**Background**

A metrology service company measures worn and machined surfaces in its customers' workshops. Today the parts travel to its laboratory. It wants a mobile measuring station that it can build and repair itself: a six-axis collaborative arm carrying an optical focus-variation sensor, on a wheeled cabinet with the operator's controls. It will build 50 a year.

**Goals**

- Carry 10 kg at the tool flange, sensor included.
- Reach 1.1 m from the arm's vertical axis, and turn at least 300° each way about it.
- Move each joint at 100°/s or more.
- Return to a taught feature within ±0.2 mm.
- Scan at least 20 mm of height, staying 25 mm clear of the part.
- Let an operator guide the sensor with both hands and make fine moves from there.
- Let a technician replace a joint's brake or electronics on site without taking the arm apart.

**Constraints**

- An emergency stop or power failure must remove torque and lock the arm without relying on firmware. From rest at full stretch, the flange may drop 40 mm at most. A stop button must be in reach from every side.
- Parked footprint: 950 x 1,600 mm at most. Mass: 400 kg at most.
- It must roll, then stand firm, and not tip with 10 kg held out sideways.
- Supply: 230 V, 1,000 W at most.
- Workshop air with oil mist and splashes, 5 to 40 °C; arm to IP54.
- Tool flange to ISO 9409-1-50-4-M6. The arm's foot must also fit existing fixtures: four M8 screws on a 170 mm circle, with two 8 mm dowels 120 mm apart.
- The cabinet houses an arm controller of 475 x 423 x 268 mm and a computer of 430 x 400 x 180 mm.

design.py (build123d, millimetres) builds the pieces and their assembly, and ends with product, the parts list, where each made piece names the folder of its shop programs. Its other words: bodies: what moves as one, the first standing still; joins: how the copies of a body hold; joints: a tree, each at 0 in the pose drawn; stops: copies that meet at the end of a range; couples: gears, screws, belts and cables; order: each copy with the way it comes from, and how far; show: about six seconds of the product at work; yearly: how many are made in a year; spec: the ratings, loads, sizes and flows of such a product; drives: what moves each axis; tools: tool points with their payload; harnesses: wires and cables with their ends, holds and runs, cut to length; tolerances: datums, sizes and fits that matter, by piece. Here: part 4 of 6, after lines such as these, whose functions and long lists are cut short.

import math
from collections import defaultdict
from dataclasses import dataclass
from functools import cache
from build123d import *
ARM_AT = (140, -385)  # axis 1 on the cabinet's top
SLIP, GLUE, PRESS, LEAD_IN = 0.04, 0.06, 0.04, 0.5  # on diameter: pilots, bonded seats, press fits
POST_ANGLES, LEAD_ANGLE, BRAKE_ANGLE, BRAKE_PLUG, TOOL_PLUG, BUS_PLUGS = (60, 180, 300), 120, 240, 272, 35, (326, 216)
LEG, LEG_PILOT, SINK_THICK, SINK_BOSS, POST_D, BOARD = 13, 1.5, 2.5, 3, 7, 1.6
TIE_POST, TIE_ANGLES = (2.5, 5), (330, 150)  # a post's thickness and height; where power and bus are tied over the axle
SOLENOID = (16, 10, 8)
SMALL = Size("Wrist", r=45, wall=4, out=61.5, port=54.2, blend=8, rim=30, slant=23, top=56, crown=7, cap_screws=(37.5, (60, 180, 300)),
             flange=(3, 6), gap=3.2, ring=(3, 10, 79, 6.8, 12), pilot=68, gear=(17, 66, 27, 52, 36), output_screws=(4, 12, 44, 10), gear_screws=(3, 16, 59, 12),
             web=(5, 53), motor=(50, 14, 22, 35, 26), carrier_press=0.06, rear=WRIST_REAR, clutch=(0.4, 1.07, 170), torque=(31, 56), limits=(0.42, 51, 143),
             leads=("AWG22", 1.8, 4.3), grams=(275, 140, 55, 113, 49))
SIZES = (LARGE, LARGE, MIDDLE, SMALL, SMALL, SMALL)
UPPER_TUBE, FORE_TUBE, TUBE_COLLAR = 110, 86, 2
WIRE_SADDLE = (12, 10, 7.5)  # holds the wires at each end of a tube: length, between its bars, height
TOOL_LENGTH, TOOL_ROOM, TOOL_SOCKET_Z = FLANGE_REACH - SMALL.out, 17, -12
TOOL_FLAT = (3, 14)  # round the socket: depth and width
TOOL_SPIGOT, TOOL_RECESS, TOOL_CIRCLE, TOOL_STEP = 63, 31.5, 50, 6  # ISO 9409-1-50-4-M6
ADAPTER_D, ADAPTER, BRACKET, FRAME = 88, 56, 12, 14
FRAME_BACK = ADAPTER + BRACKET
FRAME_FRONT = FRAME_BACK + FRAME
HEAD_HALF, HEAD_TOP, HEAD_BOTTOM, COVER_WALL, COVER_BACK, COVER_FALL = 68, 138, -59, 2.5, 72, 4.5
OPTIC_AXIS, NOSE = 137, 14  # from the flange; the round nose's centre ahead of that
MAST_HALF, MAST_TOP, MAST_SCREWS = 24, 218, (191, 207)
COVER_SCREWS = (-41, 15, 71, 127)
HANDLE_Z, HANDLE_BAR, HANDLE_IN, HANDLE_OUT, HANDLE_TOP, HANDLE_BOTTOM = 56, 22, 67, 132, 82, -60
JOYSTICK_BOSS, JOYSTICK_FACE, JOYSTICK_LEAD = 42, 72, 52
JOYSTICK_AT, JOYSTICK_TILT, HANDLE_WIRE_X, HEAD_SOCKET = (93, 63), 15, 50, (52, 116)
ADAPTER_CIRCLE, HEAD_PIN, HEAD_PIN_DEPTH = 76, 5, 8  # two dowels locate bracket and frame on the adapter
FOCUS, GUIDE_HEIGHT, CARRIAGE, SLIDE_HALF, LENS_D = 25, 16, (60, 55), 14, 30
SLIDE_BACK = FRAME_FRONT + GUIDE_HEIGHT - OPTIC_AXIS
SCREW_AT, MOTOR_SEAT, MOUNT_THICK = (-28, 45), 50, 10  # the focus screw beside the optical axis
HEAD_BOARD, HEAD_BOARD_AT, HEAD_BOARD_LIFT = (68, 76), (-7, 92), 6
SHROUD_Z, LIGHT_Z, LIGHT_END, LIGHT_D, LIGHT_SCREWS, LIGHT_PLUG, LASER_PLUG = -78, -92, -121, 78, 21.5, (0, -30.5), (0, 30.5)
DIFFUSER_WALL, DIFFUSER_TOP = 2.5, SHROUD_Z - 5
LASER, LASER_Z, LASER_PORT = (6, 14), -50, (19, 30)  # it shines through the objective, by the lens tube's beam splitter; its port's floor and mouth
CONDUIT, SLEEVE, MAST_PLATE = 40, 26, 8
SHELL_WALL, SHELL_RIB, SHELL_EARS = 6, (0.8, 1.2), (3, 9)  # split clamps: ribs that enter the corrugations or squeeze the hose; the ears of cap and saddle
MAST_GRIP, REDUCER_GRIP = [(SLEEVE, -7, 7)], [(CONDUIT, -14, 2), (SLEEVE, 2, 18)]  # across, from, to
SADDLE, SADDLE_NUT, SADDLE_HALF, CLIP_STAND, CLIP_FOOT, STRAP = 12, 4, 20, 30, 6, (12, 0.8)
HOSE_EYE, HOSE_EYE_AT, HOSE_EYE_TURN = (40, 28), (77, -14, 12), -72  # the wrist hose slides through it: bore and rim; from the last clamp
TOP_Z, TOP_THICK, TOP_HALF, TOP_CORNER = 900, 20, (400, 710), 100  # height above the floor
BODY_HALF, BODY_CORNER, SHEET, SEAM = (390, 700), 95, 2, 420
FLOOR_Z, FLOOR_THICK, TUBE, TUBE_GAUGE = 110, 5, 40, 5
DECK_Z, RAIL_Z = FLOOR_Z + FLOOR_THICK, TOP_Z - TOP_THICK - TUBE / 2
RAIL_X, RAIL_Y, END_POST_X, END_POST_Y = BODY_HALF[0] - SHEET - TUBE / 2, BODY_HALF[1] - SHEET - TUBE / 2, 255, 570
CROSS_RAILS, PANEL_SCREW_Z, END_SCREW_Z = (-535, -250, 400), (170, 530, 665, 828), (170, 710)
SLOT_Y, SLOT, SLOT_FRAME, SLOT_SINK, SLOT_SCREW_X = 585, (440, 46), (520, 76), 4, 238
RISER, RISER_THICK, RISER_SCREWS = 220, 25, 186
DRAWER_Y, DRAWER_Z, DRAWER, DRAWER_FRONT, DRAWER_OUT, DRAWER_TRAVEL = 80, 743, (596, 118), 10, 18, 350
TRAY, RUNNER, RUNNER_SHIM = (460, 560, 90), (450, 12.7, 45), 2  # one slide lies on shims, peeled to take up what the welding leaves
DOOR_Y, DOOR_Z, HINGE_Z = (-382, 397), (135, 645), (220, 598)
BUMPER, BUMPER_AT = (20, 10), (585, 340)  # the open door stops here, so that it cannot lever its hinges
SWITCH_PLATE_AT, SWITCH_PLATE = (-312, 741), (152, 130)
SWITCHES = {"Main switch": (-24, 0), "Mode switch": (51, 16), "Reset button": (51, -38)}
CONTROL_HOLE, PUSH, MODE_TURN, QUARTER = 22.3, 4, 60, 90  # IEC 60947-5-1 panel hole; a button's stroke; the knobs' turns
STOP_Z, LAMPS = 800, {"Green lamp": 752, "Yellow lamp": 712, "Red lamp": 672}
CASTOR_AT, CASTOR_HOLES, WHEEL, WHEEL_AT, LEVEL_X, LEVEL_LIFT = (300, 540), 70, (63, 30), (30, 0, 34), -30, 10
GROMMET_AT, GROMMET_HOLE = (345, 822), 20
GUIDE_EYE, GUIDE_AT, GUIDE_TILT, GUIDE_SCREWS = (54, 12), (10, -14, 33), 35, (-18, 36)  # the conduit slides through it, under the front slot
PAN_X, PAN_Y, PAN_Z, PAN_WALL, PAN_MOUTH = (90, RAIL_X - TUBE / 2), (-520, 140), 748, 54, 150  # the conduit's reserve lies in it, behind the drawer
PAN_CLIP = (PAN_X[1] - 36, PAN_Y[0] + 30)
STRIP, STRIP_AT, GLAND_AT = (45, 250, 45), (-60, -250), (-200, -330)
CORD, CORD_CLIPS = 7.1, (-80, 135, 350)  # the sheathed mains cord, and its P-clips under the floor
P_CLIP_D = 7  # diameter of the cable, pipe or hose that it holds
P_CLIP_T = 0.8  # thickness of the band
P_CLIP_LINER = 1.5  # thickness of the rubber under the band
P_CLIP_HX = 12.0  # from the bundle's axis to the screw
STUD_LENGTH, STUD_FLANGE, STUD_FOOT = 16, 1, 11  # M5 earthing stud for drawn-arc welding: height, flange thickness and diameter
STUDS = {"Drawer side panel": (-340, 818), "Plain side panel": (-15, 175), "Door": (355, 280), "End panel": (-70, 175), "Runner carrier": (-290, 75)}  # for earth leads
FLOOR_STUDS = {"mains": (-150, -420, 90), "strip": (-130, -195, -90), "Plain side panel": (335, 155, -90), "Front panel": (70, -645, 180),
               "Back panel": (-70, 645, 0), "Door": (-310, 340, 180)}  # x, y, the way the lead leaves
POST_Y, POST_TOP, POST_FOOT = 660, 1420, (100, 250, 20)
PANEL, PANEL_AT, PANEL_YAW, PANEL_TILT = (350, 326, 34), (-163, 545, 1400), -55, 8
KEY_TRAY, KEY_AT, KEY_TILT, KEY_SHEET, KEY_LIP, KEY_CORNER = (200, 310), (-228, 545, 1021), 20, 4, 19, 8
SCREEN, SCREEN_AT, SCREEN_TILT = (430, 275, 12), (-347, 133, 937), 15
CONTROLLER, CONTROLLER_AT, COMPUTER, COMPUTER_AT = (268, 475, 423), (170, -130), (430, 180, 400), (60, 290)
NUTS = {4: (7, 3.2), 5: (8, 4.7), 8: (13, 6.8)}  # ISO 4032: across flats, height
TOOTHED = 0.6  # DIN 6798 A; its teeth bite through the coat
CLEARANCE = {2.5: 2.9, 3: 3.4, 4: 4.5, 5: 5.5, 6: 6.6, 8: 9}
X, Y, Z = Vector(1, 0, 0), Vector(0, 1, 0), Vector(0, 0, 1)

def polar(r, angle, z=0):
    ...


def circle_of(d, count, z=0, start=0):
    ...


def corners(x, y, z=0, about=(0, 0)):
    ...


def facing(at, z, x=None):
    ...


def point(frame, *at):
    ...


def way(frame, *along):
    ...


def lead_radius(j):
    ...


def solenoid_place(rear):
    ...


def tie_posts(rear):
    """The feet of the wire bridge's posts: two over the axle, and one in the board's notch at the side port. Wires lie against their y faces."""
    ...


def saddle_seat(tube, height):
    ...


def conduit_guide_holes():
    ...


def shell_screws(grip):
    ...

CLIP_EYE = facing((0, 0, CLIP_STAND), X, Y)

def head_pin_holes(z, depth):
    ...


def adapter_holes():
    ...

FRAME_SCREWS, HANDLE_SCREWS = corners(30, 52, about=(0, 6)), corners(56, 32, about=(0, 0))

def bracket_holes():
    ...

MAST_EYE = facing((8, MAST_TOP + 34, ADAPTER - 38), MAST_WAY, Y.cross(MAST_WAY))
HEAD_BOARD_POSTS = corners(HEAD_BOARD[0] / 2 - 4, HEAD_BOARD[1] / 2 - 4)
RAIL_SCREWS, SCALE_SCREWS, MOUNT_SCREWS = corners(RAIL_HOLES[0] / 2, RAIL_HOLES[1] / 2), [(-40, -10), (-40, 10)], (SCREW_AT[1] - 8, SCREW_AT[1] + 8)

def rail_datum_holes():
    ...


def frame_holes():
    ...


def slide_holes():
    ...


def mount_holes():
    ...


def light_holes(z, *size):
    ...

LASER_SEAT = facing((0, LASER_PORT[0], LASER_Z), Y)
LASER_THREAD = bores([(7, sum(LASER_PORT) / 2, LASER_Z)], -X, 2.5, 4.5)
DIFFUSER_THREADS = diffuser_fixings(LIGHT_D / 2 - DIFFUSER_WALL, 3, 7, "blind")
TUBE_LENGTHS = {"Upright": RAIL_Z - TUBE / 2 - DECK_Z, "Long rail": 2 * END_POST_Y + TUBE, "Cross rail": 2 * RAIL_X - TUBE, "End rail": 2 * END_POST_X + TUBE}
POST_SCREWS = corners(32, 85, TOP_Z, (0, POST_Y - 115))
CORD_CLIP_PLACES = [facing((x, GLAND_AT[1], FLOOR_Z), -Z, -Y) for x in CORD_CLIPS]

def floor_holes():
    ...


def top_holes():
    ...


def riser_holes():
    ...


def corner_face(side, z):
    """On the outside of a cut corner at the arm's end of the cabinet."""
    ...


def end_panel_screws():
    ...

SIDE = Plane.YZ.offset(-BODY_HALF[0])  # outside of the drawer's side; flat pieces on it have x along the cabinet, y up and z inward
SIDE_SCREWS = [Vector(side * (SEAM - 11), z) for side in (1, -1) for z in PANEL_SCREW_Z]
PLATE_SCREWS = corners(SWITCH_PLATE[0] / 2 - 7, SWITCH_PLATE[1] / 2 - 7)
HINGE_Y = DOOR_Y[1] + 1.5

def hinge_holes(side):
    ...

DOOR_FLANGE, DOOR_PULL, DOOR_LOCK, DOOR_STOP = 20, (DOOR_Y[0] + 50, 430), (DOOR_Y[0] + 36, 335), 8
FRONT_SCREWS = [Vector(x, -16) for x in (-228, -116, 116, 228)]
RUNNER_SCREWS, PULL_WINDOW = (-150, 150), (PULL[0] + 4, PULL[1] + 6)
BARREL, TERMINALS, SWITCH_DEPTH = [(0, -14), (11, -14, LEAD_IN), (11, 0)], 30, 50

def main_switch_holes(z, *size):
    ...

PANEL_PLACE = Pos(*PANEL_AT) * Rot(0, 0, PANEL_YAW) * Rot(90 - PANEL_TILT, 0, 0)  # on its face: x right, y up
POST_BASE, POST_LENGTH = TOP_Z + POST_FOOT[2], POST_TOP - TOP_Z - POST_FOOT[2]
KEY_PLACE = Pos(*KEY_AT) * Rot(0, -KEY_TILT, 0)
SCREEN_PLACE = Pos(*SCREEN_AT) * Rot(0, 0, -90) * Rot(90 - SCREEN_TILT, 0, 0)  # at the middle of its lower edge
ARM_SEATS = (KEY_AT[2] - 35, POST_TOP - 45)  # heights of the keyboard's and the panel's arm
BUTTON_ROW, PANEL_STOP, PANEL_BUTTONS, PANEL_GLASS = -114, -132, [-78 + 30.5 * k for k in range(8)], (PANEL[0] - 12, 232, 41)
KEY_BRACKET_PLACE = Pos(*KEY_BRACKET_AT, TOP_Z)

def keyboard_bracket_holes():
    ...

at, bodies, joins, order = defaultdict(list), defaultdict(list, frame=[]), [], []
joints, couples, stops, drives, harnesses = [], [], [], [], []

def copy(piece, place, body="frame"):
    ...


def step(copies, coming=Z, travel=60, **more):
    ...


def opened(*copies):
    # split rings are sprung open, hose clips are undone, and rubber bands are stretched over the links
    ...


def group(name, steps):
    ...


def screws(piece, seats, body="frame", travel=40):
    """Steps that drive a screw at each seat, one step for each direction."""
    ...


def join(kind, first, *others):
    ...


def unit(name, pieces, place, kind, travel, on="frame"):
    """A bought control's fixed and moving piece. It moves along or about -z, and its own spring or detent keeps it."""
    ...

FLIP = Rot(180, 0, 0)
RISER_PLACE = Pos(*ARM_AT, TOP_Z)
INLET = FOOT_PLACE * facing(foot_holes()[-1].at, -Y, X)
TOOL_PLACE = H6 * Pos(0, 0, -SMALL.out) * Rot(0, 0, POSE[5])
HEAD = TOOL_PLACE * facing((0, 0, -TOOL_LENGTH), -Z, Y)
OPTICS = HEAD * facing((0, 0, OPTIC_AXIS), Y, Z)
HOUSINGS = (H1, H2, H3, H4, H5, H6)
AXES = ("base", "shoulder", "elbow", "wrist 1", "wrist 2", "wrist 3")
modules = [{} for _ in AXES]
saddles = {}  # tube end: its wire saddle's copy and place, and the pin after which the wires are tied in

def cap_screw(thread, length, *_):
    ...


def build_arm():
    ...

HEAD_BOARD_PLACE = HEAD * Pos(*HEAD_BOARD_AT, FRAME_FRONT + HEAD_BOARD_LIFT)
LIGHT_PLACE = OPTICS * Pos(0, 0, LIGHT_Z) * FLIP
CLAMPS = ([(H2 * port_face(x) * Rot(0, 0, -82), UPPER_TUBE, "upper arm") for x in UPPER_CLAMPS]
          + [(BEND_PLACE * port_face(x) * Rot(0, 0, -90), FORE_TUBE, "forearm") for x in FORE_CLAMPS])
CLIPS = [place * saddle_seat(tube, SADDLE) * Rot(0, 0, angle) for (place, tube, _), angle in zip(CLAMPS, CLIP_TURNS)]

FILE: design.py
def build_head():
    ahead, up, slide = way(HEAD, Z), way(HEAD, Y), "focus slide"
    rail, carriage = copy("Focus rail", OPTICS, "tool"), copy("Focus carriage", OPTICS, slide)
    motor_place, nut_place = OPTICS * Pos(*SCREW_AT, MOTOR_SEAT), OPTICS * Pos(*SCREW_AT, SLIDE_HALF)
    motor, screw, nut = copy("Focus motor", motor_place, "tool"), copy("Focus screw", motor_place, "focus screw"), copy("Focus nut", nut_place, slide)
    block_ = group("focus block", [step(copy("Focus slide", OPTICS, slide)), step(nut, up), *screws(cap_screw(3, 8), [nut_place * Pos(0, y, 3) for y in (8.5, -8.5)], slide)])
    drive = group("focus drive", [step(copy("Focus motor mount", OPTICS, "tool")), step([motor, screw], up, 80),
                                  *screws(cap_screw(2.5, 14), [OPTICS * h.floor * FLIP for h in mount_holes()[:4]], "tool")])
    datums = [copy("Dowel 4x8", HEAD * h.floor, "tool") for h in rail_datum_holes()]
    rail_screws = [step([copy(cap_screw(4, 12), HEAD * Pos(p + Z * (FRAME_FRONT + 5)), "tool") for p in RAIL_SCREWS if p.Y * side > 0], ahead, 40,
                        aside={carriage: up * (-side * FOCUS / 2)}) for side in (1, -1)]
    lens = group("lens tube", [step(copy("Lens tube", OPTICS, slide)), *screws("Aiming laser", [OPTICS * LASER_SEAT], slide),
                               *screws("Set screw M2.5x4", [OPTICS * LASER_THREAD[0].seat], slide)])
    tabs = [HEAD * Pos(p + Z * (ADAPTER - 8)) * FLIP for p in HANDLE_SCREWS]
    sockets = [HEAD * h.floor * FLIP for h in frame_holes() if h.d == 12]
    sensor = group("sensor", [
        step(copy("Head frame", HEAD, "tool")), *screws("Camera socket", sockets[:1], "tool"), *screws("Head socket", sockets[1:], "tool"),
        step(datums, ahead), step([rail, carriage], ahead), *rail_screws,
        step(copy("Glass scale", OPTICS, slide), ahead), step(copy("Scale reader", OPTICS, "tool"), ahead),
        *screws(cap_screw(3, 20), [HEAD * Pos(*p, FRAME_FRONT + 14) for p in SCALE_SCREWS], "tool"),
        step(block_, ahead), *screws(cap_screw(4, 12), [OPTICS * h.floor for h in slide_holes() if h.kind == "flat"], slide, 70),
        step(drive, up, 45), *screws(cap_screw(4, 16), [HEAD * h.floor for h in frame_holes() if h.kind == "flat"], "tool"),
        *screws("Standoff", [HEAD_BOARD_PLACE * Pos(p - Z * HEAD_BOARD_LIFT) for p in HEAD_BOARD_POSTS], "tool"),
        step(copy("Head board", HEAD_BOARD_PLACE, "tool"), ahead), *screws(cap_screw(3, 6), [HEAD_BOARD_PLACE * Pos(p + Z * BOARD) for p in HEAD_BOARD_POSTS], "tool"),
        step(lens, -up, 120), *screws("Set screw M4x8", [OPTICS * facing((LENS_D / 2 - SLIP / 2 + 8, 0, z), X) for z in (8, -8)], slide),
        step(copy("Camera", OPTICS, slide), up), step(copy("Slide shroud", OPTICS, slide), -up), step(copy("Light holder", OPTICS, slide), -up),
        step(copy("Light board", LIGHT_PLACE, slide), -up), *screws(cap_screw(3, 25), [OPTICS * h.seat for h in light_holes(LIGHT_Z - BOARD, 3, 0)], slide),
        step(copy("Objective", OPTICS, slide), -up), step(copy("Light diffuser", OPTICS, slide), -up),
        *screws("Set screw M3x8", [OPTICS * h.seat * Pos(0, 0, DIFFUSER_WALL - 0.3) for h in DIFFUSER_THREADS], slide, 12)])
    pin = copy("Dowel 6x14", HEAD * Pos(0, TOOL_CIRCLE / 2, -6), "tool")
    pins = [copy("Dowel 5x28", HEAD * h.floor, "tool") for h in head_pin_holes(ADAPTER, HEAD_PIN_DEPTH)]
    adapter = group("adapter", [step(copy("Head adapter", HEAD, "tool")), step(pin, -ahead), step(pins, ahead)])
    sticks = [HEAD * Pos(side * JOYSTICK_AT[0], JOYSTICK_AT[1], JOYSTICK_FACE) for side in (1, -1)]
    tilt = [-JOYSTICK_TILT, JOYSTICK_TILT]
    joysticks = [unit(f"{hand} joystick", ("Joystick", "Joystick knob"), place, "ball", tilt, "tool") for hand, place in zip(("right", "left"), sticks)]
    join("press", "Head adapter-1", pin, *pins)
    join("glue", "Glass scale-1", carriage)
    join("press", "Head frame-1", *datums)
    joints.append({"name": "focus", "type": "slide", "on": "tool", "moves": slide, "at": point(OPTICS, SLIDE_BACK - 8, 0, 0), "axis": up, "range": [-FOCUS / 2, FOCUS / 2]})
    joints.append({"name": "focus screw", "type": "hinge", "on": "tool", "moves": "focus screw", "at": motor_place.position, "axis": up})
    stops.extend({"joint": "focus", "at": end * FOCUS / 2, "between": [carriage, rail]} for end in (1, -1))
    couples.append({"follows": "focus screw", "drive": "focus", "ratio": -360, "between": [screw, nut], "unit": True})
    drives.append({"joint": "focus", "by": [motor, screw], "rated": 60, "peak": 100, "speed": 10})
    return [step(adapter, ahead), *screws(cap_screw(6, 16), [HEAD * h.seat for h in adapter_holes()[:4]], "tool", 70),
            step(copy("Head bracket", HEAD, "tool"), ahead), *screws(cap_screw(6, 16), [HEAD * h.floor for h in bracket_holes()[:4]], "tool"),
            step(sensor, ahead), *[{"put": [copy(cap_screw(5, 20), HEAD * Pos(p + Z * ADAPTER) * FLIP, "tool")], "path": [-ahead * 25, way(HEAD, 4 * p.X, 0, 0)]} for p in FRAME_SCREWS],
            step(copy("Right handle", HEAD, "tool"), way(HEAD, X)), step(copy("Left handle", HEAD, "tool"), way(HEAD, -X)),
            *screws("Washer M5", tabs, "tool", 25), *screws(cap_screw(5, 16), [tab * Pos(0, 0, 1) for tab in tabs], "tool", 25),
            *[step(pair, ahead) for pair in joysticks], *screws("Tapping screw", [place * Pos(p) for place in sticks for p in circle_of(30, 4, 2)], "tool"),
            step(copy("Mast clamp", HEAD, "tool"), -ahead, 20), *screws(cap_screw(4, 16), [HEAD * Pos(0, y, ADAPTER - MAST_PLATE) * FLIP for y in MAST_SCREWS], "tool"),
            step(copy("Head cover", OPTICS, "tool"), ahead, 160),
            *screws("Button screw M3x8", [HEAD * facing((side * HEAD_HALF, y, COVER_BACK + 5), X * side) for side in (1, -1) for y in COVER_SCREWS], "tool", 12)]


def build_clamps():
    steps = []
    for (place, tube, body), clip in zip(CLAMPS, CLIPS):
        link, out = "Upper arm" if tube == UPPER_TUBE else "Forearm", way(place, X)
        holder, strap = copy("Hose guide" if clip is CLIPS[-1] else f"{link} conduit holder", place, body), copy(f"{link} strap", place, body)
        saddle = group(holder.lower(), [step(holder), step(copy("Nut M5", place * saddle_seat(tube, SADDLE_NUT), body), -out, 20)])
        join("clamp", strap, f"{link} tube-1", holder)
        steps += [step(saddle, out, 30), opened(strap), step(copy("Conduit clip" if clip is CLIPS[0] else "Reducing clamp", clip, body), out, 20),
                  *screws("Button screw M5x14", [clip * Pos(0, 0, CLIP_FOOT)], body, 16 if clip is CLIPS[0] else 60)]
    caps = [("Reducing clamp cap", clip * CLIP_EYE, REDUCER_GRIP, body) for clip, (_, _, body) in zip(CLIPS[1:], CLAMPS[1:])]
    for cap, bore, grip, body in (*caps, ("Mast clamp cap", HEAD * MAST_EYE, MAST_GRIP, "tool")):
        steps += [step(copy(cap, bore, body), way(bore, Y), 30), *screws("Tapping screw", [bore * facing(p + Y * SHELL_EARS[0], Y) for p in shell_screws(grip)], body)]
    return steps


SIDE_PLACE = Location(SIDE)
PLATE_PLACE = SIDE_PLACE * Pos(*SWITCH_PLATE_AT) * Rot(0, 180, 0)
HALF_TURN = Rot(0, 0, 180)
STOP_PLACES = [end * corner_face(side, STOP_Z) for end in (Location(), HALF_TURN) for side in (-1, 1)]
CLIP_PLACE, GUIDE_PLACE = facing((*PAN_CLIP, PAN_Z + SHEET), Z, Y), facing((0, CROSS_RAILS[0] - TUBE / 2, RAIL_Z), -Y, X)
GLAND_PLACE = Pos(*GLAND_AT, DECK_Z)
FLOOR_TIES = {name: Pos(x, y, DECK_Z) * Rot(0, 0, angle) for name, (x, y, angle) in {
    "front right": (150, -620, 180), "front left": (-210, -490, 90), "front": (-255, -200, 90), "middle": (-150, -60, 0),
    "rear right": (150, 620, 180), "rear left": (-210, 490, -90), "rear": (-255, 100, -90)}.items()}
CARRIER_TIES = {name: facing((x, DRAWER_Y + TRAY[1] / 2 + RUNNER[1], 820), -Y, X) for name, x in (("inside", -320), ("behind", 118))}
UPRIGHT_TIES = {name: facing((TUBE / 2 - RAIL_X, -SEAM, z), X, Z) for name, z in (("low", 400), ("high", 600))}  # keep the mains wires out of the doorway
ARM_TIES = {"Power": RISER_PLACE * Pos(-13, -24, RISER_THICK) * Rot(0, 0, 90), "Bus": RISER_PLACE * Pos(13, -24, RISER_THICK) * Rot(0, 0, 90),
            "tool": TOOL_PLACE * Pos(-15, 0, -TOOL_ROOM)}  # in the foot and in the tool flange
TIE_MOUNTS = FLOOR_TIES | CARRIER_TIES | UPRIGHT_TIES | ARM_TIES
studs = {}  # name: the copy, and the place of its lug, whose lead leaves along x
controls = {}  # name: the copy that has its terminals, and their place
ACTIONS = {"Stop collar": ("Stop mushroom", "slide", PUSH), "Reset button": ("Reset cap", "slide", PUSH), "Mode switch": ("Mode knob", "hinge", MODE_TURN),
           "Main switch plate": ("Main switch knob", "hinge", QUARTER)}


def operator(name, piece, place):
    """The copies that a lamp, button or switch has in front of its panel."""
    if piece not in ACTIONS:
        return [copy(piece, place)]
    moving, kind, travel = ACTIONS[piece]
    return unit(name.lower(), (piece, moving), place, kind, [0, travel])


def control(name, piece, place):
    main = name == "Main switch"
    front, behind = operator(name, piece, place), copy("Main switch body" if main else "Ring nut", place)
    controls[name] = (behind, place * Pos(0, 0, -SWITCH_DEPTH)) if main else (front[0], place * Pos(0, 0, -TERMINALS))
    return [step(front, way(place, Z), 40), step(behind, way(place, -Z), 35), *screws("Tapping screw", [place * h.seat for h in main_switch_holes(-2 * SHEET, 3.2, SHEET) if main])]


def stud(name, on, place, body="frame"):
    """An earth stud, welded to the inner face and masked for coating; its first nut seats on its flange and carries the lug."""
    studs[name] = copy("Earth stud", place, body), place * Pos(0, 0, STUD_FLANGE + NUTS[5][1])
    join("weld", studs[name][0], on)
    return [step(studs[name][0], way(place, Z), 25), *screws("Nut M5", [place * Pos(0, 0, STUD_FLANGE)], body)]


def studded(panel, place, seat, body="frame"):
    name = copy(panel, place, body)
    return [step(name), *stud(panel, name, place * seat * Pos(0, 0, SHEET), body)]


def earthing(screw, d, seats, travel=40):
    """Screws or nuts, the last of which bites through the coat of its plate with a toothed washer."""
    return screws(f"Toothed washer M{d}", seats[-1:], travel=travel) + screws(screw, [*seats[:-1], seats[-1] * Pos(0, 0, TOOTHED)], travel=travel)


def build_frame():
    floor = copy("Floor plate", Location())
    height = DECK_Z + TUBE_LENGTHS["Upright"] / 2
    sides = [copy("Hinge upright" if p.X < 0 < p.Y else "Side upright", Pos(p) * Rot(0, 0, 0 if p.X > 0 else 180)) for p in corners(RAIL_X, SEAM, height)]
    ends = [copy("End upright", Pos(p) * Rot(0, 0, 90 if p.Y > 0 else -90)) for p in corners(END_POST_X, RAIL_Y, height)]
    returns = [copy("End upright", Pos(p) * Rot(0, 0, 0 if p.X > 0 else 180)) for p in corners(RAIL_X, END_POST_Y, height)]
    long_rails = [copy("Long rail", facing((side * RAIL_X, 0, RAIL_Z), Y, Z)) for side in (1, -1)]
    end_rails = [copy("End rail", facing((0, side * RAIL_Y, RAIL_Z), X * -side, Z)) for side in (1, -1)]
    cross = [copy("Cross rail", facing((0, y, RAIL_Z), X, -Y)) for y in CROSS_RAILS]
    reach = TRAY[1] / 2 + RUNNER[1]
    carriers = [copy("Runner carrier", facing((0, DRAWER_Y + y, DRAWER_Z), -Y, X)) for y in (reach + 3, -reach - RUNNER_SHIM)]
    join("weld", floor, *sides, *ends, *returns)  # MIG fillets; the tubes are drilled and tapped afterwards
    join("weld", long_rails[0], sides[0], sides[3], returns[0], returns[3], *cross, *carriers)
    join("weld", long_rails[1], *sides[1:3], *returns[1:3], *cross, *carriers)
    join("weld", end_rails[0], *ends[:2])
    join("weld", end_rails[1], *ends[2:])
    join("weld", sides[2], "Door stop-1")
    join("weld", "Conduit pan-1", carriers[1], sides[3])
    pan = group("conduit pan", [step(carriers[1]), step(copy("Conduit pan", Location()), Y, 320)])
    return [step(floor), step(sides + ends + returns), step(pan, Z, 200), step(long_rails + end_rails), step(cross), step(carriers[0], -Z), step(copy("Door stop", SIDE_PLACE), Y, 30),
            *[s for name, (x, y, angle) in FLOOR_STUDS.items() for s in stud(f"for {name}", floor, Pos(x, y, DECK_Z) * Rot(0, 0, angle))],
            *stud("for Drawer side panel", carriers[1], at["Runner carrier"][1] * Pos(*STUDS["Runner carrier"], 3) * HALF_TURN)]


def build_castors():
    steps = []
    for n, p in enumerate(corners(*CASTOR_AT), 1):
        place, (swivel, wheel, foot) = Pos(p) * Rot(0, 0, 90 if p.Y < 0 else -90), (f"castor {n} {part}" for part in ("swivel", "wheel", "foot"))
        pair = [copy("Castor fork", place, swivel), copy("Castor foot", place, foot)]
        steps.append(step([copy("Castor", place), *pair, copy("Castor wheel", place, wheel)], -Z))
        joints.append({"name": swivel, "type": "hinge", "on": "frame", "moves": swivel, "at": point(place, 0, 0, FLOOR_Z - 10), "axis": Z})
        joints.append({"name": wheel, "type": "hinge", "on": swivel, "moves": wheel, "at": point(place, WHEEL_AT), "axis": way(place, Y)})
        joints.append({"name": foot, "type": "slide", "on": swivel, "moves": foot, "at": point(place, LEVEL_X, 0, 35), "axis": Z, "range": [0, LEVEL_LIFT], "holds_by": pair})
        stops.extend({"joint": foot, "at": end, "between": pair} for end in (0, LEVEL_LIFT))
    return steps


def build_drawer():
    shut = Pos(DRAWER_FRONT - BODY_HALF[0] + TRAY[0] / 2, DRAWER_Y, DRAWER_Z)
    drawn, front = Pos(-DRAWER_OUT, 0, 0) * shut, SIDE_PLACE * Pos(DRAWER_Y, DRAWER_Z, -DRAWER_OUT)
    steps, tray_screws = [], []
    for side, shim in ((1, 0), (-1, RUNNER_SHIM)):
        seat = facing((0, side * (TRAY[1] / 2 + RUNNER[1]), 0), Y * -side, X)
        steps += screws("Runner shim", [shut * seat * Pos(x, 0, -shim) for x in RUNNER_SCREWS if shim], travel=15)
        steps += [step([copy("Runner rail", shut * seat), copy("Runner member", drawn * seat, "drawer")], Y * -side, 30),
                  *screws(f"Button screw M4x{8 + shim}", [shut * seat * Pos(x, 0, -3 - shim) * FLIP for x in RUNNER_SCREWS], travel=15)]
        tray_screws += [drawn * seat * Pos(x, 0, RUNNER[1] + SHEET) for x in RUNNER_SCREWS]
    pull = copy("Drawer pull", front, "drawer")
    join("snap", pull, "Drawer front-1")
    joints.append({"name": "drawer", "type": "slide", "on": "frame", "moves": "drawer", "at": shut.position, "axis": -X, "range": [-DRAWER_OUT, DRAWER_TRAVEL - DRAWER_OUT]})
    stops.extend({"joint": "drawer", "at": end, "between": ["Runner member-1", "Runner rail-1"]} for end in joints[-1]["range"])
    return steps, [step(copy("Drawer tray", drawn * Pos(0, 0, -TRAY[2] / 2), "drawer"), -X, 480), *screws("Button screw M4x8", tray_screws, "drawer"),
                   step(copy("Drawer front", front, "drawer"), -X), *screws("Button screw M4x16", [front * Pos(p) * FLIP for p in FRONT_SCREWS], "drawer"),
                   *screws("Nut M4", [front * Pos(p + Z * (DRAWER_FRONT + SHEET)) for p in FRONT_SCREWS], "drawer"), step(pull, -X)]


def build_door():
    """It guards the mains wiring, so it opens only with a key."""
    bumper, door, lock_place = copy("Door bumper", SIDE_PLACE * Pos(*BUMPER_AT)), "Door-1", SIDE_PLACE * Pos(*DOOR_LOCK) * FLIP
    pull = copy("Door pull", SIDE_PLACE * Pos(*DOOR_PULL) * Rot(0, 0, 90), "door")
    joints.append({"name": "door", "type": "hinge", "on": "frame", "moves": "door", "at": point(SIDE_PLACE, HINGE_Y, HINGE_Z[0], -5), "axis": -Z, "range": [0, 180],
                   "after": {"door lock": QUARTER}})
    leaf = [*studded("Door", SIDE_PLACE, Pos(*STUDS["Door"]) * Rot(0, 0, -90), "door"),
            step(unit("door lock", ("Door lock", "Lock insert"), lock_place, "hinge", [0, QUARTER], "door"), -X), step(copy("Ring nut", lock_place, "door"), X)]
    steps = [step(bumper, -X), step(group("door", leaf), -X), step(pull, -X),
             {"put": [copy("Lock tongue", lock_place, "door lock")], "path": [X * 80, Z * 650]}]  # through the open top
    for z in HINGE_Z:
        place = SIDE_PLACE * Pos(HINGE_Y, z)
        steps.append(step([copy("Hinge pin leaf", place), copy("Hinge door leaf", place, "door")], -X))
    for side, body in ((1, "frame"), (-1, "door")):
        steps += screws("Sunk screw M4x12", [SIDE_PLACE * h.seat * Pos(0, 0, 5) for h in hinge_holes(side)], body)
    join("glue", bumper, "Back panel-1")
    join("snap", pull, door)
    stops.extend([{"joint": "door", "at": 0, "between": [door, "Door stop-1"]}, {"joint": "door", "at": 180, "between": [door, bumper]}])
    return steps + screws("Nut M4", [SIDE_PLACE * h.floor * FLIP for h in hinge_holes(-1)], "door", 12)

def build_cabinet():
    steps, (runners, drawer) = build_frame(), build_drawer()
    mounts, holes = [], defaultdict(list)
    for on, places in (("Floor plate-1", FLOOR_TIES), ("Runner carrier-1", CARRIER_TIES), ("Side upright-2", UPRIGHT_TIES)):
        mounts += screws("Tie mount", places.values(), travel=20)
        join("glue", on, *mounts[-1]["put"])
    for h in floor_holes():
        holes[h.d].append(h)
    steps += [*build_castors(),
              *screws(cap_screw(8, 20), [h.seat * Pos(0, 0, 6) for h in holes[CLEARANCE[8]]], travel=22),
              *[{"put": [copy("Nut M8", h.floor * FLIP) for h in holes[CLEARANCE[8]] if h.at.Y * side > 0], "path": [Z * 40, Y * -side * 450, X * 900]} for side in (1, -1)],
              *screws("Mains gland", [GLAND_PLACE]), *[step([copy("P-clip band", place), copy("P-clip liner", place)], -Z, 40) for place in CORD_CLIP_PLACES],
              *screws("Button screw M5x6", [place * Pos(P_CLIP_HX, 0, 2 * P_CLIP_T + 0.2) for place in CORD_CLIP_PLACES]),
              step(copy("Arm controller", Pos(*CONTROLLER_AT, DECK_Z)), X, 400), step(copy("Measuring computer", Pos(*COMPUTER_AT, DECK_Z)), X, 600),
              *screws(cap_screw(6, 16), [h.seat for h in holes[CLEARANCE[6]]]), *runners,
              step(copy("Power strip", Pos(*STRIP_AT, DECK_Z))), *screws("Button screw M5x8", [h.floor * FLIP * Pos(0, 0, SHEET) for h in holes[5][:2]]),
              *mounts, step(copy("Conduit clip", CLIP_PLACE), Z, 20), *screws("Button screw M5x16", [CLIP_PLACE * Pos(0, 0, CLIP_FOOT)], travel=80),
              *screws("Nut M5", [CLIP_PLACE * Pos(0, 0, -SHEET) * FLIP]),
              step(copy("Conduit guide", GUIDE_PLACE), -Y, 20), *screws("Button screw M5x12", [GUIDE_PLACE * h.seat for h in conduit_guide_holes()], travel=80)]
    for piece, place, lead in (("Drawer side panel", SIDE_PLACE, 0), ("Plain side panel", HALF_TURN * SIDE_PLACE, 180)):
        steps += [step(group(piece.lower(), studded(piece, place, Pos(*STUDS[piece]) * Rot(0, 0, lead))), way(place, -Z)),
                  *screws("Button screw M5x8", [place * Pos(p) * FLIP for p in SIDE_SCREWS])]
    for k, (piece, place) in enumerate((("Front panel", Location()), ("Back panel", HALF_TURN))):
        fitted = studded(piece, place, facing((STUDS["End panel"][0], -BODY_HALF[1], STUDS["End panel"][1]), Y, X))
        for n in (2 * k, 2 * k + 1):
            fitted += control(f"Stop {n + 1}", "Stop collar", STOP_PLACES[n])
        for lamp, z in LAMPS.items() if k == 0 else ():
            fitted += control(lamp, lamp, corner_face(1, z))
        steps += [step(group(piece.lower(), fitted), way(place, -Y), 300), *screws("Button screw M5x8", [place * h.seat for h in end_panel_screws()])]
    fitted, seats = [step(copy("Switch plate", PLATE_PLACE))], [PLATE_PLACE * Pos(p + Z * SHEET) for p in PLATE_SCREWS]
    for name, place in SWITCHES.items():
        fitted += control(name, "Main switch plate" if name == "Main switch" else name, PLATE_PLACE * Pos(*place, SHEET))
    join("snap", "Grommet-1", "Drawer side panel-1")
    steps += [step(copy("Grommet", SIDE_PLACE * Pos(*GROMMET_AT)), -X, 20), step(group("switch plate", fitted), -X, 80), *earthing("Button screw M4x10", 4, seats),
              *earthing("Nut M4", 4, [seat * FLIP * Pos(0, 0, 2 * SHEET) for seat in seats], 12), *build_door()]
    for name, (_, place) in studs.items():
        steps += screws("Nut M5", [place * Pos(0, 0, 1)], "door" if name == "Door" else "frame", 70)
    return [*steps, *drawer, step(copy("Top plate", Location())), *earthing(cap_screw(5, 20), 5, [h.floor for h in top_holes() if h.kind == "flat"]),
            step([copy("Slot frame", Pos(0, y, TOP_Z - SLOT_SINK)) for y in (-SLOT_Y, SLOT_Y)]),
            *screws("Button screw M5x12", [h.seat * Pos(0, 0, SHEET) for h in top_holes()[-4:]]),
            step(copy("Riser plate", RISER_PLACE)), *screws(cap_screw(8, 35), [RISER_PLACE * h.floor for h in riser_holes()[:4]])]


FERRITE_PLACE = facing((ARM_AT[0], -SLOT_Y - 1, TOP_Z + 21), (0, -1, -1), X)


def build_operator_side():
    face, glass, screen = way(PANEL_PLACE, Z), PANEL_PLACE * Pos(0, PANEL_GLASS[2]), SCREEN_PLACE * Pos(0, SCREEN[1] / 2)
    post = group("post", [step(copy("Post foot", Location())), step(copy("Post", Pos(0, POST_Y, POST_BASE + POST_LENGTH / 2))),
                          step(copy("Post plug", Pos(0, POST_Y, POST_TOP)))])
    buttons = [copy(f"{colour} panel button", PANEL_PLACE * Pos(x, BUTTON_ROW)) for colour, x in zip(["Green", "Red"] + ["White"] * 6, PANEL_BUTTONS)]
    stop, (foot, *tab) = PANEL_PLACE * Pos(PANEL_STOP, BUTTON_ROW), [KEY_BRACKET_PLACE * h.seat for h in keyboard_bracket_holes()]
    tray = group("keyboard tray", [step(copy("Keyboard tray", KEY_PLACE)), step(copy("Keyboard bracket", KEY_BRACKET_PLACE), way(KEY_PLACE, -Z)), *screws("Button screw M4x8", tab)])
    join("weld", "Post-1", "Post foot-1")
    join("press", "Post plug-1", "Post-1")
    join("glue", "Operator panel-1", "Panel glass-1", "Panel display-1")  # as sold
    join("glue", "Keyboard-1", "Keyboard tray-1")  # adhesive pads
    for loose, under in (("Touch screen-1", "Top plate-1"), ("Mouse mat-1", "Top plate-1"), ("Mouse-1", "Mouse mat-1")):
        join("rests", loose, under)
    return [step(post), *screws(cap_screw(8, 35), [Pos(p + Z * POST_FOOT[2]) for p in POST_SCREWS]),
            step([copy("Keyboard arm", Location()), copy("Panel arm", Location())], -X),
            *screws(cap_screw(5, 12), [facing((-TUBE / 2 - 6, POST_Y, z + dz), -X) for z in ARM_SEATS for dz in (30, -30)], travel=20),
            step([copy("Operator panel", PANEL_PLACE), copy("Panel glass", glass), copy("Panel display", glass)], face), step(buttons, face),
            step(operator("Panel stop", "Stop collar", stop), face), step(tray), *screws("Button screw M5x12", [foot], travel=20),
            *screws("Button screw M4x8", [head * Pos(p) * FLIP for head in (PANEL_PLACE * Pos(0, 0, -PANEL[2]), KEY_PLACE) for p in corners(50, 50, -4)], travel=9),
            step(copy("Keyboard", KEY_PLACE * Pos(0, 0, KEY_SHEET)), way(KEY_PLACE, Z)),
            step(copy("Mouse mat", Pos(-292, -128, TOP_Z))), step(copy("Mouse", Pos(-262, -96, TOP_Z + 2))),
            step([copy("Touch screen", Location()), copy("Screen glass", screen), copy("Screen display", screen)]),
            step(copy("Cable ferrite", FERRITE_PLACE))]


order += build_cabinet() + build_arm() + build_head() + build_clamps() + build_operator_side()


# ================================================================ wiring
# 230 V 4.5 A: mains lead > main switch, both poles > power strip with its 10 A breaker > arm controller and measuring computer.
#   Earth: mains lead > its own stud on the frame > power strip, each panel and the door; the top by a toothed washer, the switch plate by one on each side.
# 48 V 12 A, 25 A peak, kept to these by the controller's electronic fuse: arm controller > base plug (40 A) > each drive board in turn, by J1 at the side port
#   and J2 at the hollow axle (XT30, 15 A, 30 A peak; AWG16). Past wrist 1, 6.3 A fuses guard AWG20. The controller's absorber takes the braking energy.
#   The RS-485 pair and the two safety lines run beside it, twisted, on J6 and J7 (JST GH, 1 A). All are tied on both sides of each joint.
#   On each drive board: motor on J3 (MR30 for 14.5 A and 18.4 A peak; at the wrists JST VH for 4.3 A and 7.8 A peak);
#   brake solenoid on J4 (24 V 0.08 A, from safety line A); both encoder readers soldered on (3.3 V); at wrist 3, the tool socket on J5 (12 V).
# 24 V 1.5 A: measuring computer > conduit > head board J1; focus motor on J2, ring light and laser on J3, scale reader on J4, joysticks on J5 and J6.
#   The camera has its own Ethernet cable, which also feeds it; J7 triggers each frame at a count of the scale.
#   The operator panel takes 24 V 1 A and its data from the controller.
#   The touch screen takes 15 V 1.5 A and its data from the computer's USB-C socket.
# 24 V 0.5 A: the controller's safety board > safety lines A and B > each drive board in turn. The five stop buttons open both channels of its input;
#   it then drops both lines and cuts the 48 V, as it does on any supply fault. The loss of either line shuts the gate drivers off and lets the brake pins
#   fall in, whatever the firmware does, and however long a sinking arm keeps the 48 V up.
POWER = (("GND", "black"), ("+48V", "red"))
BUS = (("BUS_A", "white", 0.05), ("BUS_B", "blue", 0.05), ("SAFE_A", "yellow", 0.5), ("SAFE_B", "orange", 0.01))
BUS_AMPS = (12, 12, 8, 4, 3, 2)  # lasting, on the way to each joint
HEAD_SUPPLY = (("+24V", "red", 1.5), ("GND", "black", 1.5), ("BUS_A", "white", 0.05), ("BUS_B", "blue", 0.05))
EARTHED = {"Drawer side panel": 146, "Plain side panel": 142, "Front panel": 140, "Back panel": 140, "Door": 215}  # free length of each earth lead
HOPS = {  # free lengths from end to end, between the ties
    "Power to base": (41, 230, 44), "Power to shoulder": (44, 240, 45), "Power to elbow": (45, 140, 360, 105, 41), "Power to wrist 1": (44, 305, 370, 95, 35),
    "Power to wrist 2": (35, 155, 21), "Power to wrist 3": (35, 155, 21), "Bus to base": (45, 220, 55), "Bus to shoulder": (55, 250, 50),
    "Bus to elbow": (50, 140, 360, 105, 45), "Bus to wrist 1": (55, 305, 370, 95, 38), "Bus to wrist 2": (50, 155, 38), "Bus to wrist 3": (50, 155, 38), "Tool lead": (45, 140, 18)}
CUT = {**{f"{axis} motor leads": 80 for axis in AXES}, **{f"{axis} brake leads": 60 if j is SMALL else 65 for axis, j in zip(AXES, SIZES)}, "Trigger lead": 75,
       "Head supply": 42, "Focus motor leads": 50, "Scale lead": 60, "Light lead": 225, "Laser lead": 50, "Right joystick lead": 145, "Left joystick lead": 122,
       "clip to h0": 2360, "h0 to h1": 225, "h1 to h2": 610, "h2 to h3": 210, "h3 to mast": 1200, "supply to clip": 1030, "lan to clip": 1050,
       "mast to head": 178, "mast to camera": 162, "Camera lead": 190, "Stop 1 to front left": 815, "front right to front left": 450, "front left to front": 305,
       "switches to front": 565, "front to middle": 200, "rear to middle": 230, "middle to safety": 210, "middle to io": 210, "rear left to rear": 405,
       "rear right to rear left": 450, "Stop 4 to rear left": 815, "Stop 3 to rear right": 805, "Mode switch to switches": 230, "Reset button to switches": 175,
       "lamps to front right": 515, "Stop 2 to lamps": 305, "Green lamp to lamps": 250, "Yellow lamp to lamps": 205, "Red lamp to lamps": 165,
       "mains to clip 3": 35, "clip 3 to clip 2": 216, "clip 2 to clip 1": 216, "clip 1 to gland": 170, "gland to cores": 34, "cores to split": 52,
       "split to low": 265, "low to high": 205, "high to switch": 335, "split to earth": 260, "split to strip": 290,
       "frame to strip": 265, "Controller mains": 325, "Computer mains": 490,
       **{f"{panel} earth": length for panel, length in EARTHED.items()}, "Network": 255, "Arm cable": 645,
       "Panel cable": 1225, "screen to inside": 425, "inside to behind": 440, "behind to computer": 330}
ARM_OPEN = "Wrist band-4"  # all links are on, no cap yet


def end(on, by, frame, at, out, row=None, **more):
    return {"on": on, "by": by, "at": point(frame, at), "out": way(frame, out), **({"row": way(frame, row)} if row is not None else {}), **more}


def plug(board, ref, **more):
    return {"board": board, "ref": ref, **more}


def via(frame, *points):
    return [point(frame, p) for p in points]


def link(name, after, first, second, points, wires=(), cable=None, **run):
    """A harness of one run; wires: (net, size and colour, amps), from pin to like pin."""
    harnesses.append({"name": name, "after": after, "ends": {"a": first, "b": second}, "runs": [{"via": ["a", CUT.get(name, 0), *points, "b"], **run}],
                      "wires": [[net, f"a.{pin}", f"b.{pin}", size, amps] for pin, (net, size, amps) in enumerate(wires, 1)],
                      "cables": [{"from": "a", "to": "b", **cable}] if cable else []})


def cores(*rows):
    return [[net, str(pin), str(pin), colour, amps] for pin, (net, colour, amps) in enumerate(rows, 1)]


def tied(name, route, wires, **run):
    """A harness in the arm. route: an end, then points and ties in turn, and the other end."""
    lengths, holds = iter(HOPS.get(name, [0] * 9)), {}
    stations = ["a", next(lengths)]
    for station in route[1:-1]:
        if isinstance(station, dict):
            holds[f"tie {len(holds) + 1}"] = station
            stations += [f"tie {len(holds)}", next(lengths)]
        else:
            stations.append(station)
    harnesses.append({"name": name, "after": ARM_OPEN, "ends": {"a": route[0], "b": route[-1]}, "holds": holds, "runs": [{"via": [*stations, "b"], **run}],
                      "wires": [[net, f"a.{pin}", f"b.{pin}", size, amps] for pin, (net, size, amps) in enumerate(wires, 1)]})


def bridge_tie(k, post, aside):
    j = SIZES[k]
    foot = HOUSINGS[k] * Pos(0, 0, j.board + BOARD) * tie_posts(j.rear)[post]
    return {"tie": modules[k]["wire bridge"], "at": point(foot, 0, aside + math.copysign(TIE_POST[0] / 2, aside), TIE_POST[1] / 2), "along": way(foot, Z)}


def drive_plug(k, ref):
    return plug(modules[k]["drive board"], ref, fitted_in_place=True, keyed="like plugs carry the same nets")


def down_the_axle(k, ref, angle, post, radius):
    """From a plug at this angle, by its tie on the wire bridge, through the joint."""
    j, tie = SIZES[k], bridge_tie(k, post, radius)
    aside, beyond = polar(j.rear.axle[0] / 2 - 1.1 - radius, TIE_ANGLES[post]), j.out + (10 if j is SMALL else 0)
    return [drive_plug(k, ref), point(HOUSINGS[k], aside / 2 + polar(j.rear.plugs / 2, angle, j.board + 26)), tie, *via(HOUSINGS[k], aside + Z * j.axle_end, aside - Z * beyond)]


def in_by_the_port(k, ref, angle, radius):
    """From the side port, by its tie in the board's notch, to a plug at this angle."""
    j, side = SIZES[k], -1 if angle else 1
    edge = j.rear.notch + 5
    return [point(HOUSINGS[k], edge + 1, 3 * side, j.board - 6), bridge_tie(k, 2, side * radius), point(HOUSINGS[k], polar((edge + j.rear.plugs) / 2, (angle + 360) / 2 if angle else 0, j.top - 7)),
            drive_plug(k, ref)]


def along_the_tube(first, second, side, radius):
    apart, height = WIRE_SADDLE[1:]
    return [{"tie": saddle, "at": point(place, 0, sense * apart / 2, height + radius), "along": way(place, X), "after": pin}
            for (saddle, place, pin), sense in ((saddles[first], side), (saddles[second], -side))]


def hops(pair, refs, angles, post, radius):
    """The route of the power or the bus wires to each joint. refs, angles: their plugs at the side port and at the axle; radius: their bundle's."""
    side = 2 * post - 1
    into = [in_by_the_port(k, refs[0], angles[0], radius) for k in range(len(AXES))]
    down = [down_the_axle(k, refs[1], angles[1], post, radius) for k in range(len(AXES))]
    inlet = [end("Base socket-1", "lead", INLET, (4 * side, 0, -12), -Z, Y, pitch=2.5), ties(pair, height=6 + radius)[pair] | {"after": "@foot"}]
    upper, fore = along_the_tube("Shoulder tube end", "Elbow tube end", side, radius), along_the_tube("Forearm root end", "Wrist tube end", side, radius)
    return (inlet + down[0][::-1], down[1] + into[0], into[1][::-1] + upper + into[2], down[2] + fore + into[3], down[3] + into[4], down[4] + into[5])


def wire_arm():
    for axis, route, amps in zip(AXES, hops("Power", ("J1", "J2"), (0, BRAKE_ANGLE), 0, 1.7), BUS_AMPS):
        fused = axis in AXES[4:]
        size, plus = ("AWG20", "FUSED_48V>+48V") if fused else ("AWG16", "+48V")
        tied(f"Power to {axis}", route, [(net, f"{size} PTFE flex {colour}", amps) for net, (_, colour) in zip(("GND", plus), POWER)])
    for axis, route in zip(AXES, hops("Bus", ("J6", "J7"), BUS_PLUGS, 1, 1.2)):
        tied(f"Bus to {axis}", route, [(net, f"AWG26 PTFE flex {colour}", amps) for net, colour, amps in BUS], cover="twisted")
    for axis, j, home, m in zip(AXES, SIZES, HOUSINGS, modules):
        rear, edge = j.rear, j.rear.notch + 4.5
        across, brake = Rot(0, 0, LEAD_ANGLE), home * Pos(0, 0, j.deck) * solenoid_place(rear)
        link(f"{axis} motor leads", m["output encoder ring"], end(m["stator"], "lead", home * across, (lead_radius(j), 0, j.winding_top), Z, Y, pitch=j.leads[1]),
             plug(m["drive board"], "J3", fitted_in_place=True),
             via(home * across, (lead_radius(j), 0, j.deck - 2), ((lead_radius(j) + edge) / 2, 0, j.deck + 5), (edge, 0, j.deck + 13), (edge, 0, j.board + 16),
                 ((edge + rear.plugs) / 2, 0, j.board + 25)),
             [(net, f"{j.leads[0]} silicone {colour}", j.leads[2]) for net, colour in zip("UVW", ("red", "white", "black"))])
        link(f"{axis} brake leads", m["output encoder ring"], end(m["solenoid"], "lead", brake, (SOLENOID[0] - 3, SOLENOID[1] / 2, 3), Y, Z, pitch=1), plug(m["drive board"], "J4"),
             via(home, polar(edge, BRAKE_ANGLE + 17, j.deck + 7), polar(edge, BRAKE_ANGLE + 5, j.board), polar(edge - 2, BRAKE_PLUG - 10, j.board + 16)),
             [("SAFE_A", "AWG28 silicone red", 0.08), ("BRAKE", "AWG28 silicone black", 0.08)])
    socket = end("Tool socket-1", "lead", TOOL_PLACE, (TOOL_FLAT[0] + 10 - SMALL.r, 0, TOOL_SOCKET_Z), X, Y, pitch=1.2)
    tie = ties("tool", height=7.2)["tool"]
    tied("Tool lead", [*down_the_axle(5, "J5", TOOL_PLUG, 0, 1.2), tie | {"after": tie["tie"]}, socket],
         [(net, f"AWG26 PTFE flex {colour}", 0.6) for net, colour in (("TOOL_12V", "grey"), ("GND", "red"), ("TOOL_IN", "yellow"), ("TOOL_OUT", "blue"))])  # four of the eight pins


def wire_head():
    board, after, over = "Head board-1", "Objective-1", FRAME_FRONT + 24
    fine = lambda nets, amps: [(net, f"AWG28 silicone {colour}", amps) for net, colour in zip(nets.split(), ("red", "black", "white", "blue", "yellow", "green"))]
    x, y = HEAD_SOCKET
    link("Head supply", after, end("Head socket-1", "lead", HEAD, (-x, y, FRAME_FRONT), Z, Y, pitch=1.5), plug(board, "J1", keyed="by length"), via(HEAD, (8 - x, y, over)),
         [(net, f"AWG24 silicone {colour}", amps) for net, colour, amps in HEAD_SUPPLY])
    link("Camera lead", after, end("Camera socket-1", "lead", HEAD, (x, y, FRAME_FRONT), Z), end("Camera-1", "RJ45", OPTICS, (0, 0, 80), Z, Y, exit=way(OPTICS, X), fitted_in_place=True),
         via(HEAD, (x, y, 150), (36, 108, 188), (6, 100, 178)), cable={"kind": "slim flex Cat6", "d": 3, "amps": 0.1})
    link("Trigger lead", after, end("Camera-1", "JST GH 2", OPTICS, (8, 16, 70), Y, X), plug(board, "J7"), via(HEAD, (32, 74, 143), (27, 90, 128), (23, 82, over + 2)), fine("TRIGGER GND", 0.01),
         cover="twisted")
    link("Focus motor leads", after, end("Focus motor-1", "lead", OPTICS, (*SCREW_AT, MOTOR_SEAT + 32), Z, Y, pitch=1.2), plug(board, "J2", keyed="by length"),
         via(HEAD, (34, 104, over + 4)), fine("A1 A2 B1 B2", 0.7))
    link("Scale lead", after, end("Scale reader-1", "lead", HEAD, (-39, 15, FRAME_FRONT + 8), Y, X, pitch=1), plug(board, "J4", keyed="by length"),
         via(HEAD, (-34, 38, over - 6), (-26, 52, over)), fine("+3V3 GND COUNT_A COUNT_B", 0.05))
    link("Light lead", after, plug("Light board-1", "J1"), plug(board, "J3", fitted_in_place=True),
         via(HEAD, (LIGHT_PLUG[1], -60, OPTIC_AXIS), (-36, 40, OPTIC_AXIS + 22), (-37, 84, over + 14)), fine("+24V LIGHT_1 LIGHT_2 LIGHT_3 LIGHT_4 LASER", 0.15))
    link("Laser lead", after, end("Aiming laser-1", "lead", OPTICS, point(LASER_SEAT, 0, 0, LASER[1]), Y, X, pitch=1), plug("Light board-1", "J2"),
         via(OPTICS, (0, 41, LASER_Z - 8), (*LASER_PLUG, SHROUD_Z + 4)), fine("+24V LASER", 0.02))
    for side, hand, stick, ref, last in ((1, "RIGHT", "Joystick-1", "J5", ((50, 74, FRAME_FRONT + 7), (40, 92, FRAME_FRONT + 14), (28, 94, over))),
                                         (-1, "LEFT", "Joystick-2", "J6", ((-44, 65, over),))):
        row, low = JOYSTICK_AT[1], JOYSTICK_LEAD
        link(f"{hand.capitalize()} joystick lead", stick, end(stick, "lead", HEAD, (side * JOYSTICK_AT[0], row, JOYSTICK_FACE - 13), -Z, Y, pitch=1),
             plug(board, ref, fitted_in_place=True, keyed="by length"),
             via(HEAD, (side * (JOYSTICK_AT[0] - 12), row, low), (side * HANDLE_IN, row, low), (side * (HANDLE_WIRE_X + 6), row, low - 1), (side * HANDLE_WIRE_X, row, ADAPTER + 3),
                 (side * HANDLE_WIRE_X, row, FRAME_FRONT - 2), *last), fine(f"+3V3 GND {hand}_X {hand}_Y {hand}_PUSH", 0.02))


CONTROLLER_TOP = Pos(*CONTROLLER_AT, DECK_Z + CONTROLLER[2])
CONTROLLER_FRONT = Pos(CONTROLLER_AT[0] - CONTROLLER[0] / 2, CONTROLLER_AT[1], DECK_Z + 90)
STRIP_TOP = Pos(*STRIP_AT, DECK_Z + STRIP[2])
COMPUTER_TOP = Pos(*COMPUTER_AT, DECK_Z + COMPUTER[2])


def runs(ways):
    return [{"via": [a, CUT.get(f"{a} to {b}", 0), *points, b], **({"cover": cover} if cover else {})} for cover, a, points, b in ways]


def wire_conduit():
    """From the computer, through the front slot, in a loop on the top, along both links and over the wrist to the head."""
    # Base and shoulder draw their slack from a U in the conduit pan, and the wrists theirs from a loop behind the hose guide
    lying, resting, clips = TOP_Z + CONDUIT / 2 + 1, PAN_Z + SHEET + CONDUIT / 2 + 1, ["Conduit clip-1", "Conduit clip-2", *[f"Reducing clamp-{n}" for n in (1, 2, 3)]]
    conduit, hose, guide = "conduit 30", f"sleeve {SLEEVE - 1}", CLAMPS[-1][0] * saddle_seat(FORE_TUBE, SADDLE)
    holds = {name: {"by": clip, "at": point(place, 0, 0, CLIP_STAND), "along": way(place, -X if name == "h2" else X)}
             for name, clip, place in zip(("clip", "h0", "h1", "h2", "h3"), clips, (CLIP_PLACE, *CLIPS))}
    holds["mast"] = {"by": "Mast clamp cap-1", "at": point(HEAD * MAST_EYE, 0, 0, 0), "along": way(HEAD * MAST_EYE, -Z)}
    ends = {"supply": end("Measuring computer-1", "M12 8", COMPUTER_TOP, (170, -50, 0), Z, keyed="by colour"), "lan": end("Measuring computer-1", "RJ45", COMPUTER_TOP, (140, -50, 0), Z, X),
            "head": end("Head socket-1", "M12 8", HEAD, (-HEAD_SOCKET[0], HEAD_SOCKET[1], FRAME_BACK - 11), -Z, keyed="A-coded", exit=way(HEAD, Y), fitted_in_place=True),
            "camera": end("Camera socket-1", "M12 8", HEAD, (*HEAD_SOCKET, FRAME_BACK - 11), -Z, keyed="X-coded", exit=way(HEAD, Y), fitted_in_place=True)}
    reserve = [(x, y, resting) for x, y in ((312, -300), (314, -20), (285, 55), (215, 85), (145, 55), (116, -20), (116, -400))]
    ways = ((None, "supply", [(230, 150, 660), (285, -260, 670), (312, -510, 685), (315, -565, 735)], "clip"),
            (None, "lan", [(200, 150, 660), (265, -260, 670), (300, -510, 685), (306, -565, 735)], "clip"),
            (conduit, "clip", [*reserve, (112, -490, resting + 4), (70, -560, 805), point(GUIDE_PLACE, GUIDE_AT), (-60, -SLOT_Y, 895), (-139, -565, lying + 4), (-225, -495, lying),
                               (-262, -405, lying), (-205, -325, lying), (-100, -290, lying + 4), (-35, -255, 975)], "h0"),
            (conduit, "h0", [], "h1"), (hose, "h1", [(10, 100, 1238), (100, 120, 1265), (190, 115, 1320), (215, 105, 1400), (175, 75, 1475)], "h2"),
            (conduit, "h2", [], "h3"),
            (hose, "h3", [*via(guide, (35, 35, 28), (35, 80, 5), (10, 105, -60), (-40, 100, -140), (-110, 85, -150), (-130, 70, -80), (-50, 70, -45), (35, 55, -15), HOSE_EYE_AT),
                          (-10, -285, 1565), (-70, -325, 1585), (-130, -400, 1630), (-130, -460, 1690), (-75, -475, 1725)], "mast"),
            (None, "mast", via(HEAD, (-2, 205, 36), (-30, 175, 36)), "head"), (None, "mast", via(HEAD, (8, 205, 34), (32, 178, 34)), "camera"))
    harnesses.append({"name": "Head cables", "after": "Button screw M5x14-4", "ends": ends, "holds": holds, "runs": runs(ways),
                      "cables": [{"kind": "4x0.34 screened robot cable grey", "d": 5.5, "from": "supply", "to": "head", "cores": cores(*HEAD_SUPPLY)},
                                 {"kind": "slim Cat6 robot cable grey", "d": 4, "from": "lan", "to": "camera", "amps": 0.1}]})


def ties(*names, height=11):
    return {name: {"tie": f"Tie mount-{n}", "at": point(place, 0, 0, height), "along": way(place, X)} for n, (name, place) in enumerate(TIE_MOUNTS.items(), 1) if name in names}


def contacts(name):
    body, place = controls[name]
    return end(body, "ferrule", place, (0, 0, 0), -Z, X, pitch=6 if name == "Main switch" else 4.5)


def wire_controls():
    ends = {name: contacts(name) for name in controls if name != "Main switch"}
    ends |= {"safety": end("Arm controller-1", "pluggable 3.81 4", CONTROLLER_FRONT, (0, 40, 0), -X, Y),
             "io": end("Arm controller-1", "pluggable 3.81 10", CONTROLLER_FRONT, (0, 100, 0), -X, Y)}
    holds = ties(*FLOOR_TIES) | {"lamps": {"at": (265, -580, 560), "along": -Z}, "switches": {"at": (-290, -370, 580), "along": -Z}}
    ways = [("twisted", name, [], "lamps") for name in ("Stop 2", *LAMPS)] + [("twisted", name, [], "switches") for name in ("Mode switch", "Reset button")]
    ways += [("ties", *stretch) for stretch in (
        ("lamps", [(250, -600, 200)], "front right"), ("front right", [(-120, -610, 130)], "front left"), ("Stop 1", [(-275, -590, 700), (-215, -590, 200)], "front left"),
        ("front left", [], "front"), ("switches", [(-262, -330, 200)], "front"), ("front", [], "middle"), ("Stop 3", [(275, 590, 700), (250, 600, 200)], "rear right"),
        ("rear right", [(-120, 610, 130)], "rear left"), ("Stop 4", [(-275, 590, 700), (-215, 590, 200)], "rear left"), ("rear left", [], "rear"), ("rear", [], "middle"),
        ("middle", [], "safety"), ("middle", [], "io"))]
    wires = []
    for channel, pin in (("A", 1), ("B", 3)):
        loop = [f"safety.{pin}", *[f"Stop {n}.{p}" for n in (1, 2, 3, 4) for p in (pin, pin + 1)], f"safety.{pin + 1}"]
        wires += [[f"STOP_{channel}{n}", *loop[2 * n:2 * n + 2], "0.5 mm2 yellow", 0.05] for n in range(5)]
    for n, name in enumerate((*LAMPS, "Mode switch", "Reset button")):
        wires += [[f"{name} {role}", f"io.{2 * n + pin}", f"{name}.{pin}", "0.5 mm2 blue", 0.05] for pin, role in ((1, "feed"), (2, "return"))]
    harnesses.append({"name": "Controls", "after": "@switch plate", "ends": ends, "holds": holds, "runs": runs(ways), "wires": wires})


def lug(name):
    return end(studs[name][0], "ring M5", studs[name][1], (0, 0, 0), X, Z)


def wire_mains():
    clips = {f"clip {n}": {"by": f"P-clip liner-{n}", "at": point(place, 0, 0, P_CLIP_D / 2 + P_CLIP_LINER + P_CLIP_T), "along": -X}
             for n, place in enumerate(CORD_CLIP_PLACES, 1)}
    stripped = {"by": "strip", "at": point(GLAND_PLACE, 0, 0, 55), "along": Z}
    ends = {"mains": {"by": "open", "at": clips["clip 3"]["at"] + X * 35, "out": -X},  # the cord goes on to its wall plug
            "cores": stripped, "switch": contacts("Main switch"), "earth": lug("for mains"), "frame": lug("for strip"),
            "strip": end("Power strip-1", "ferrule", STRIP_TOP, (0, -95, 0), Z, Y, pitch=5)}
    holds = {"gland": {"by": "Mains gland-1", "at": point(GLAND_PLACE, 0, 0, 21), "along": Z}, "split": {"at": point(GLAND_PLACE, 0, 0, 105), "along": Z}} | clips | ties(*UPRIGHT_TIES)
    ways = ((None, "mains", [], "clip 3"), (None, "clip 3", [], "clip 2"), (None, "clip 2", [], "clip 1"), (None, "clip 1", via(GLAND_PLACE, (35, 0, -38)), "gland"),
            (None, "gland", [], "cores"), ("sleeve", "cores", [], "split"), ("sleeve", "split", [], "low"), ("sleeve", "low", [], "high"),
            ("sleeve", "high", [(-300, -410, 690), (-250, -350, 735), (-275, -295, 741)], "switch"),
            (None, "split", [(-165, -350, 250)], "earth"), ("sleeve", "split", [(-130, -335, 300)], "strip"), (None, "frame", [(-110, -320, 220)], "strip"))
    wires = [[net, a, b, f"1.5 mm2 600 V {colour}", amps] for net, a, b, colour, amps in (
        ("L", "cores.1", "switch.1", "brown", 4.5), ("N", "cores.2", "switch.3", "blue", 4.5), ("PE", "cores.3", "earth.1", "green-yellow", 0),
        ("L1", "switch.2", "strip.1", "brown", 4.5), ("N1", "switch.4", "strip.2", "blue", 4.5), ("PE", "frame.1", "strip.3", "green-yellow", 0))]
    cord = {"kind": "3x1.5 mains cable", "d": CORD, "from": "mains", "to": "cores", "cores": cores(("L", "brown", 4.5), ("N", "blue", 4.5), ("PE", "green-yellow", 0))}
    harnesses.append({"name": "Mains", "after": "@switch plate", "ends": ends, "holds": holds, "runs": runs(ways), "wires": wires, "cables": [cord]})
    for panel in EARTHED:
        pair, swings = (panel, f"for {panel}"), panel == "Door"
        bow = [(-345, 352, 240), (-325, 350, 200), (-362, 342, 150)] if swings else [point(studs[name][1], 50, 0, 20) for name in pair]
        link(f"{panel} earth", "Door pull-1", *map(lug, pair), bow, [("PE", "2.5 mm2 flex green-yellow", 0)], **({"cover": "sleeve"} if swings else {}))
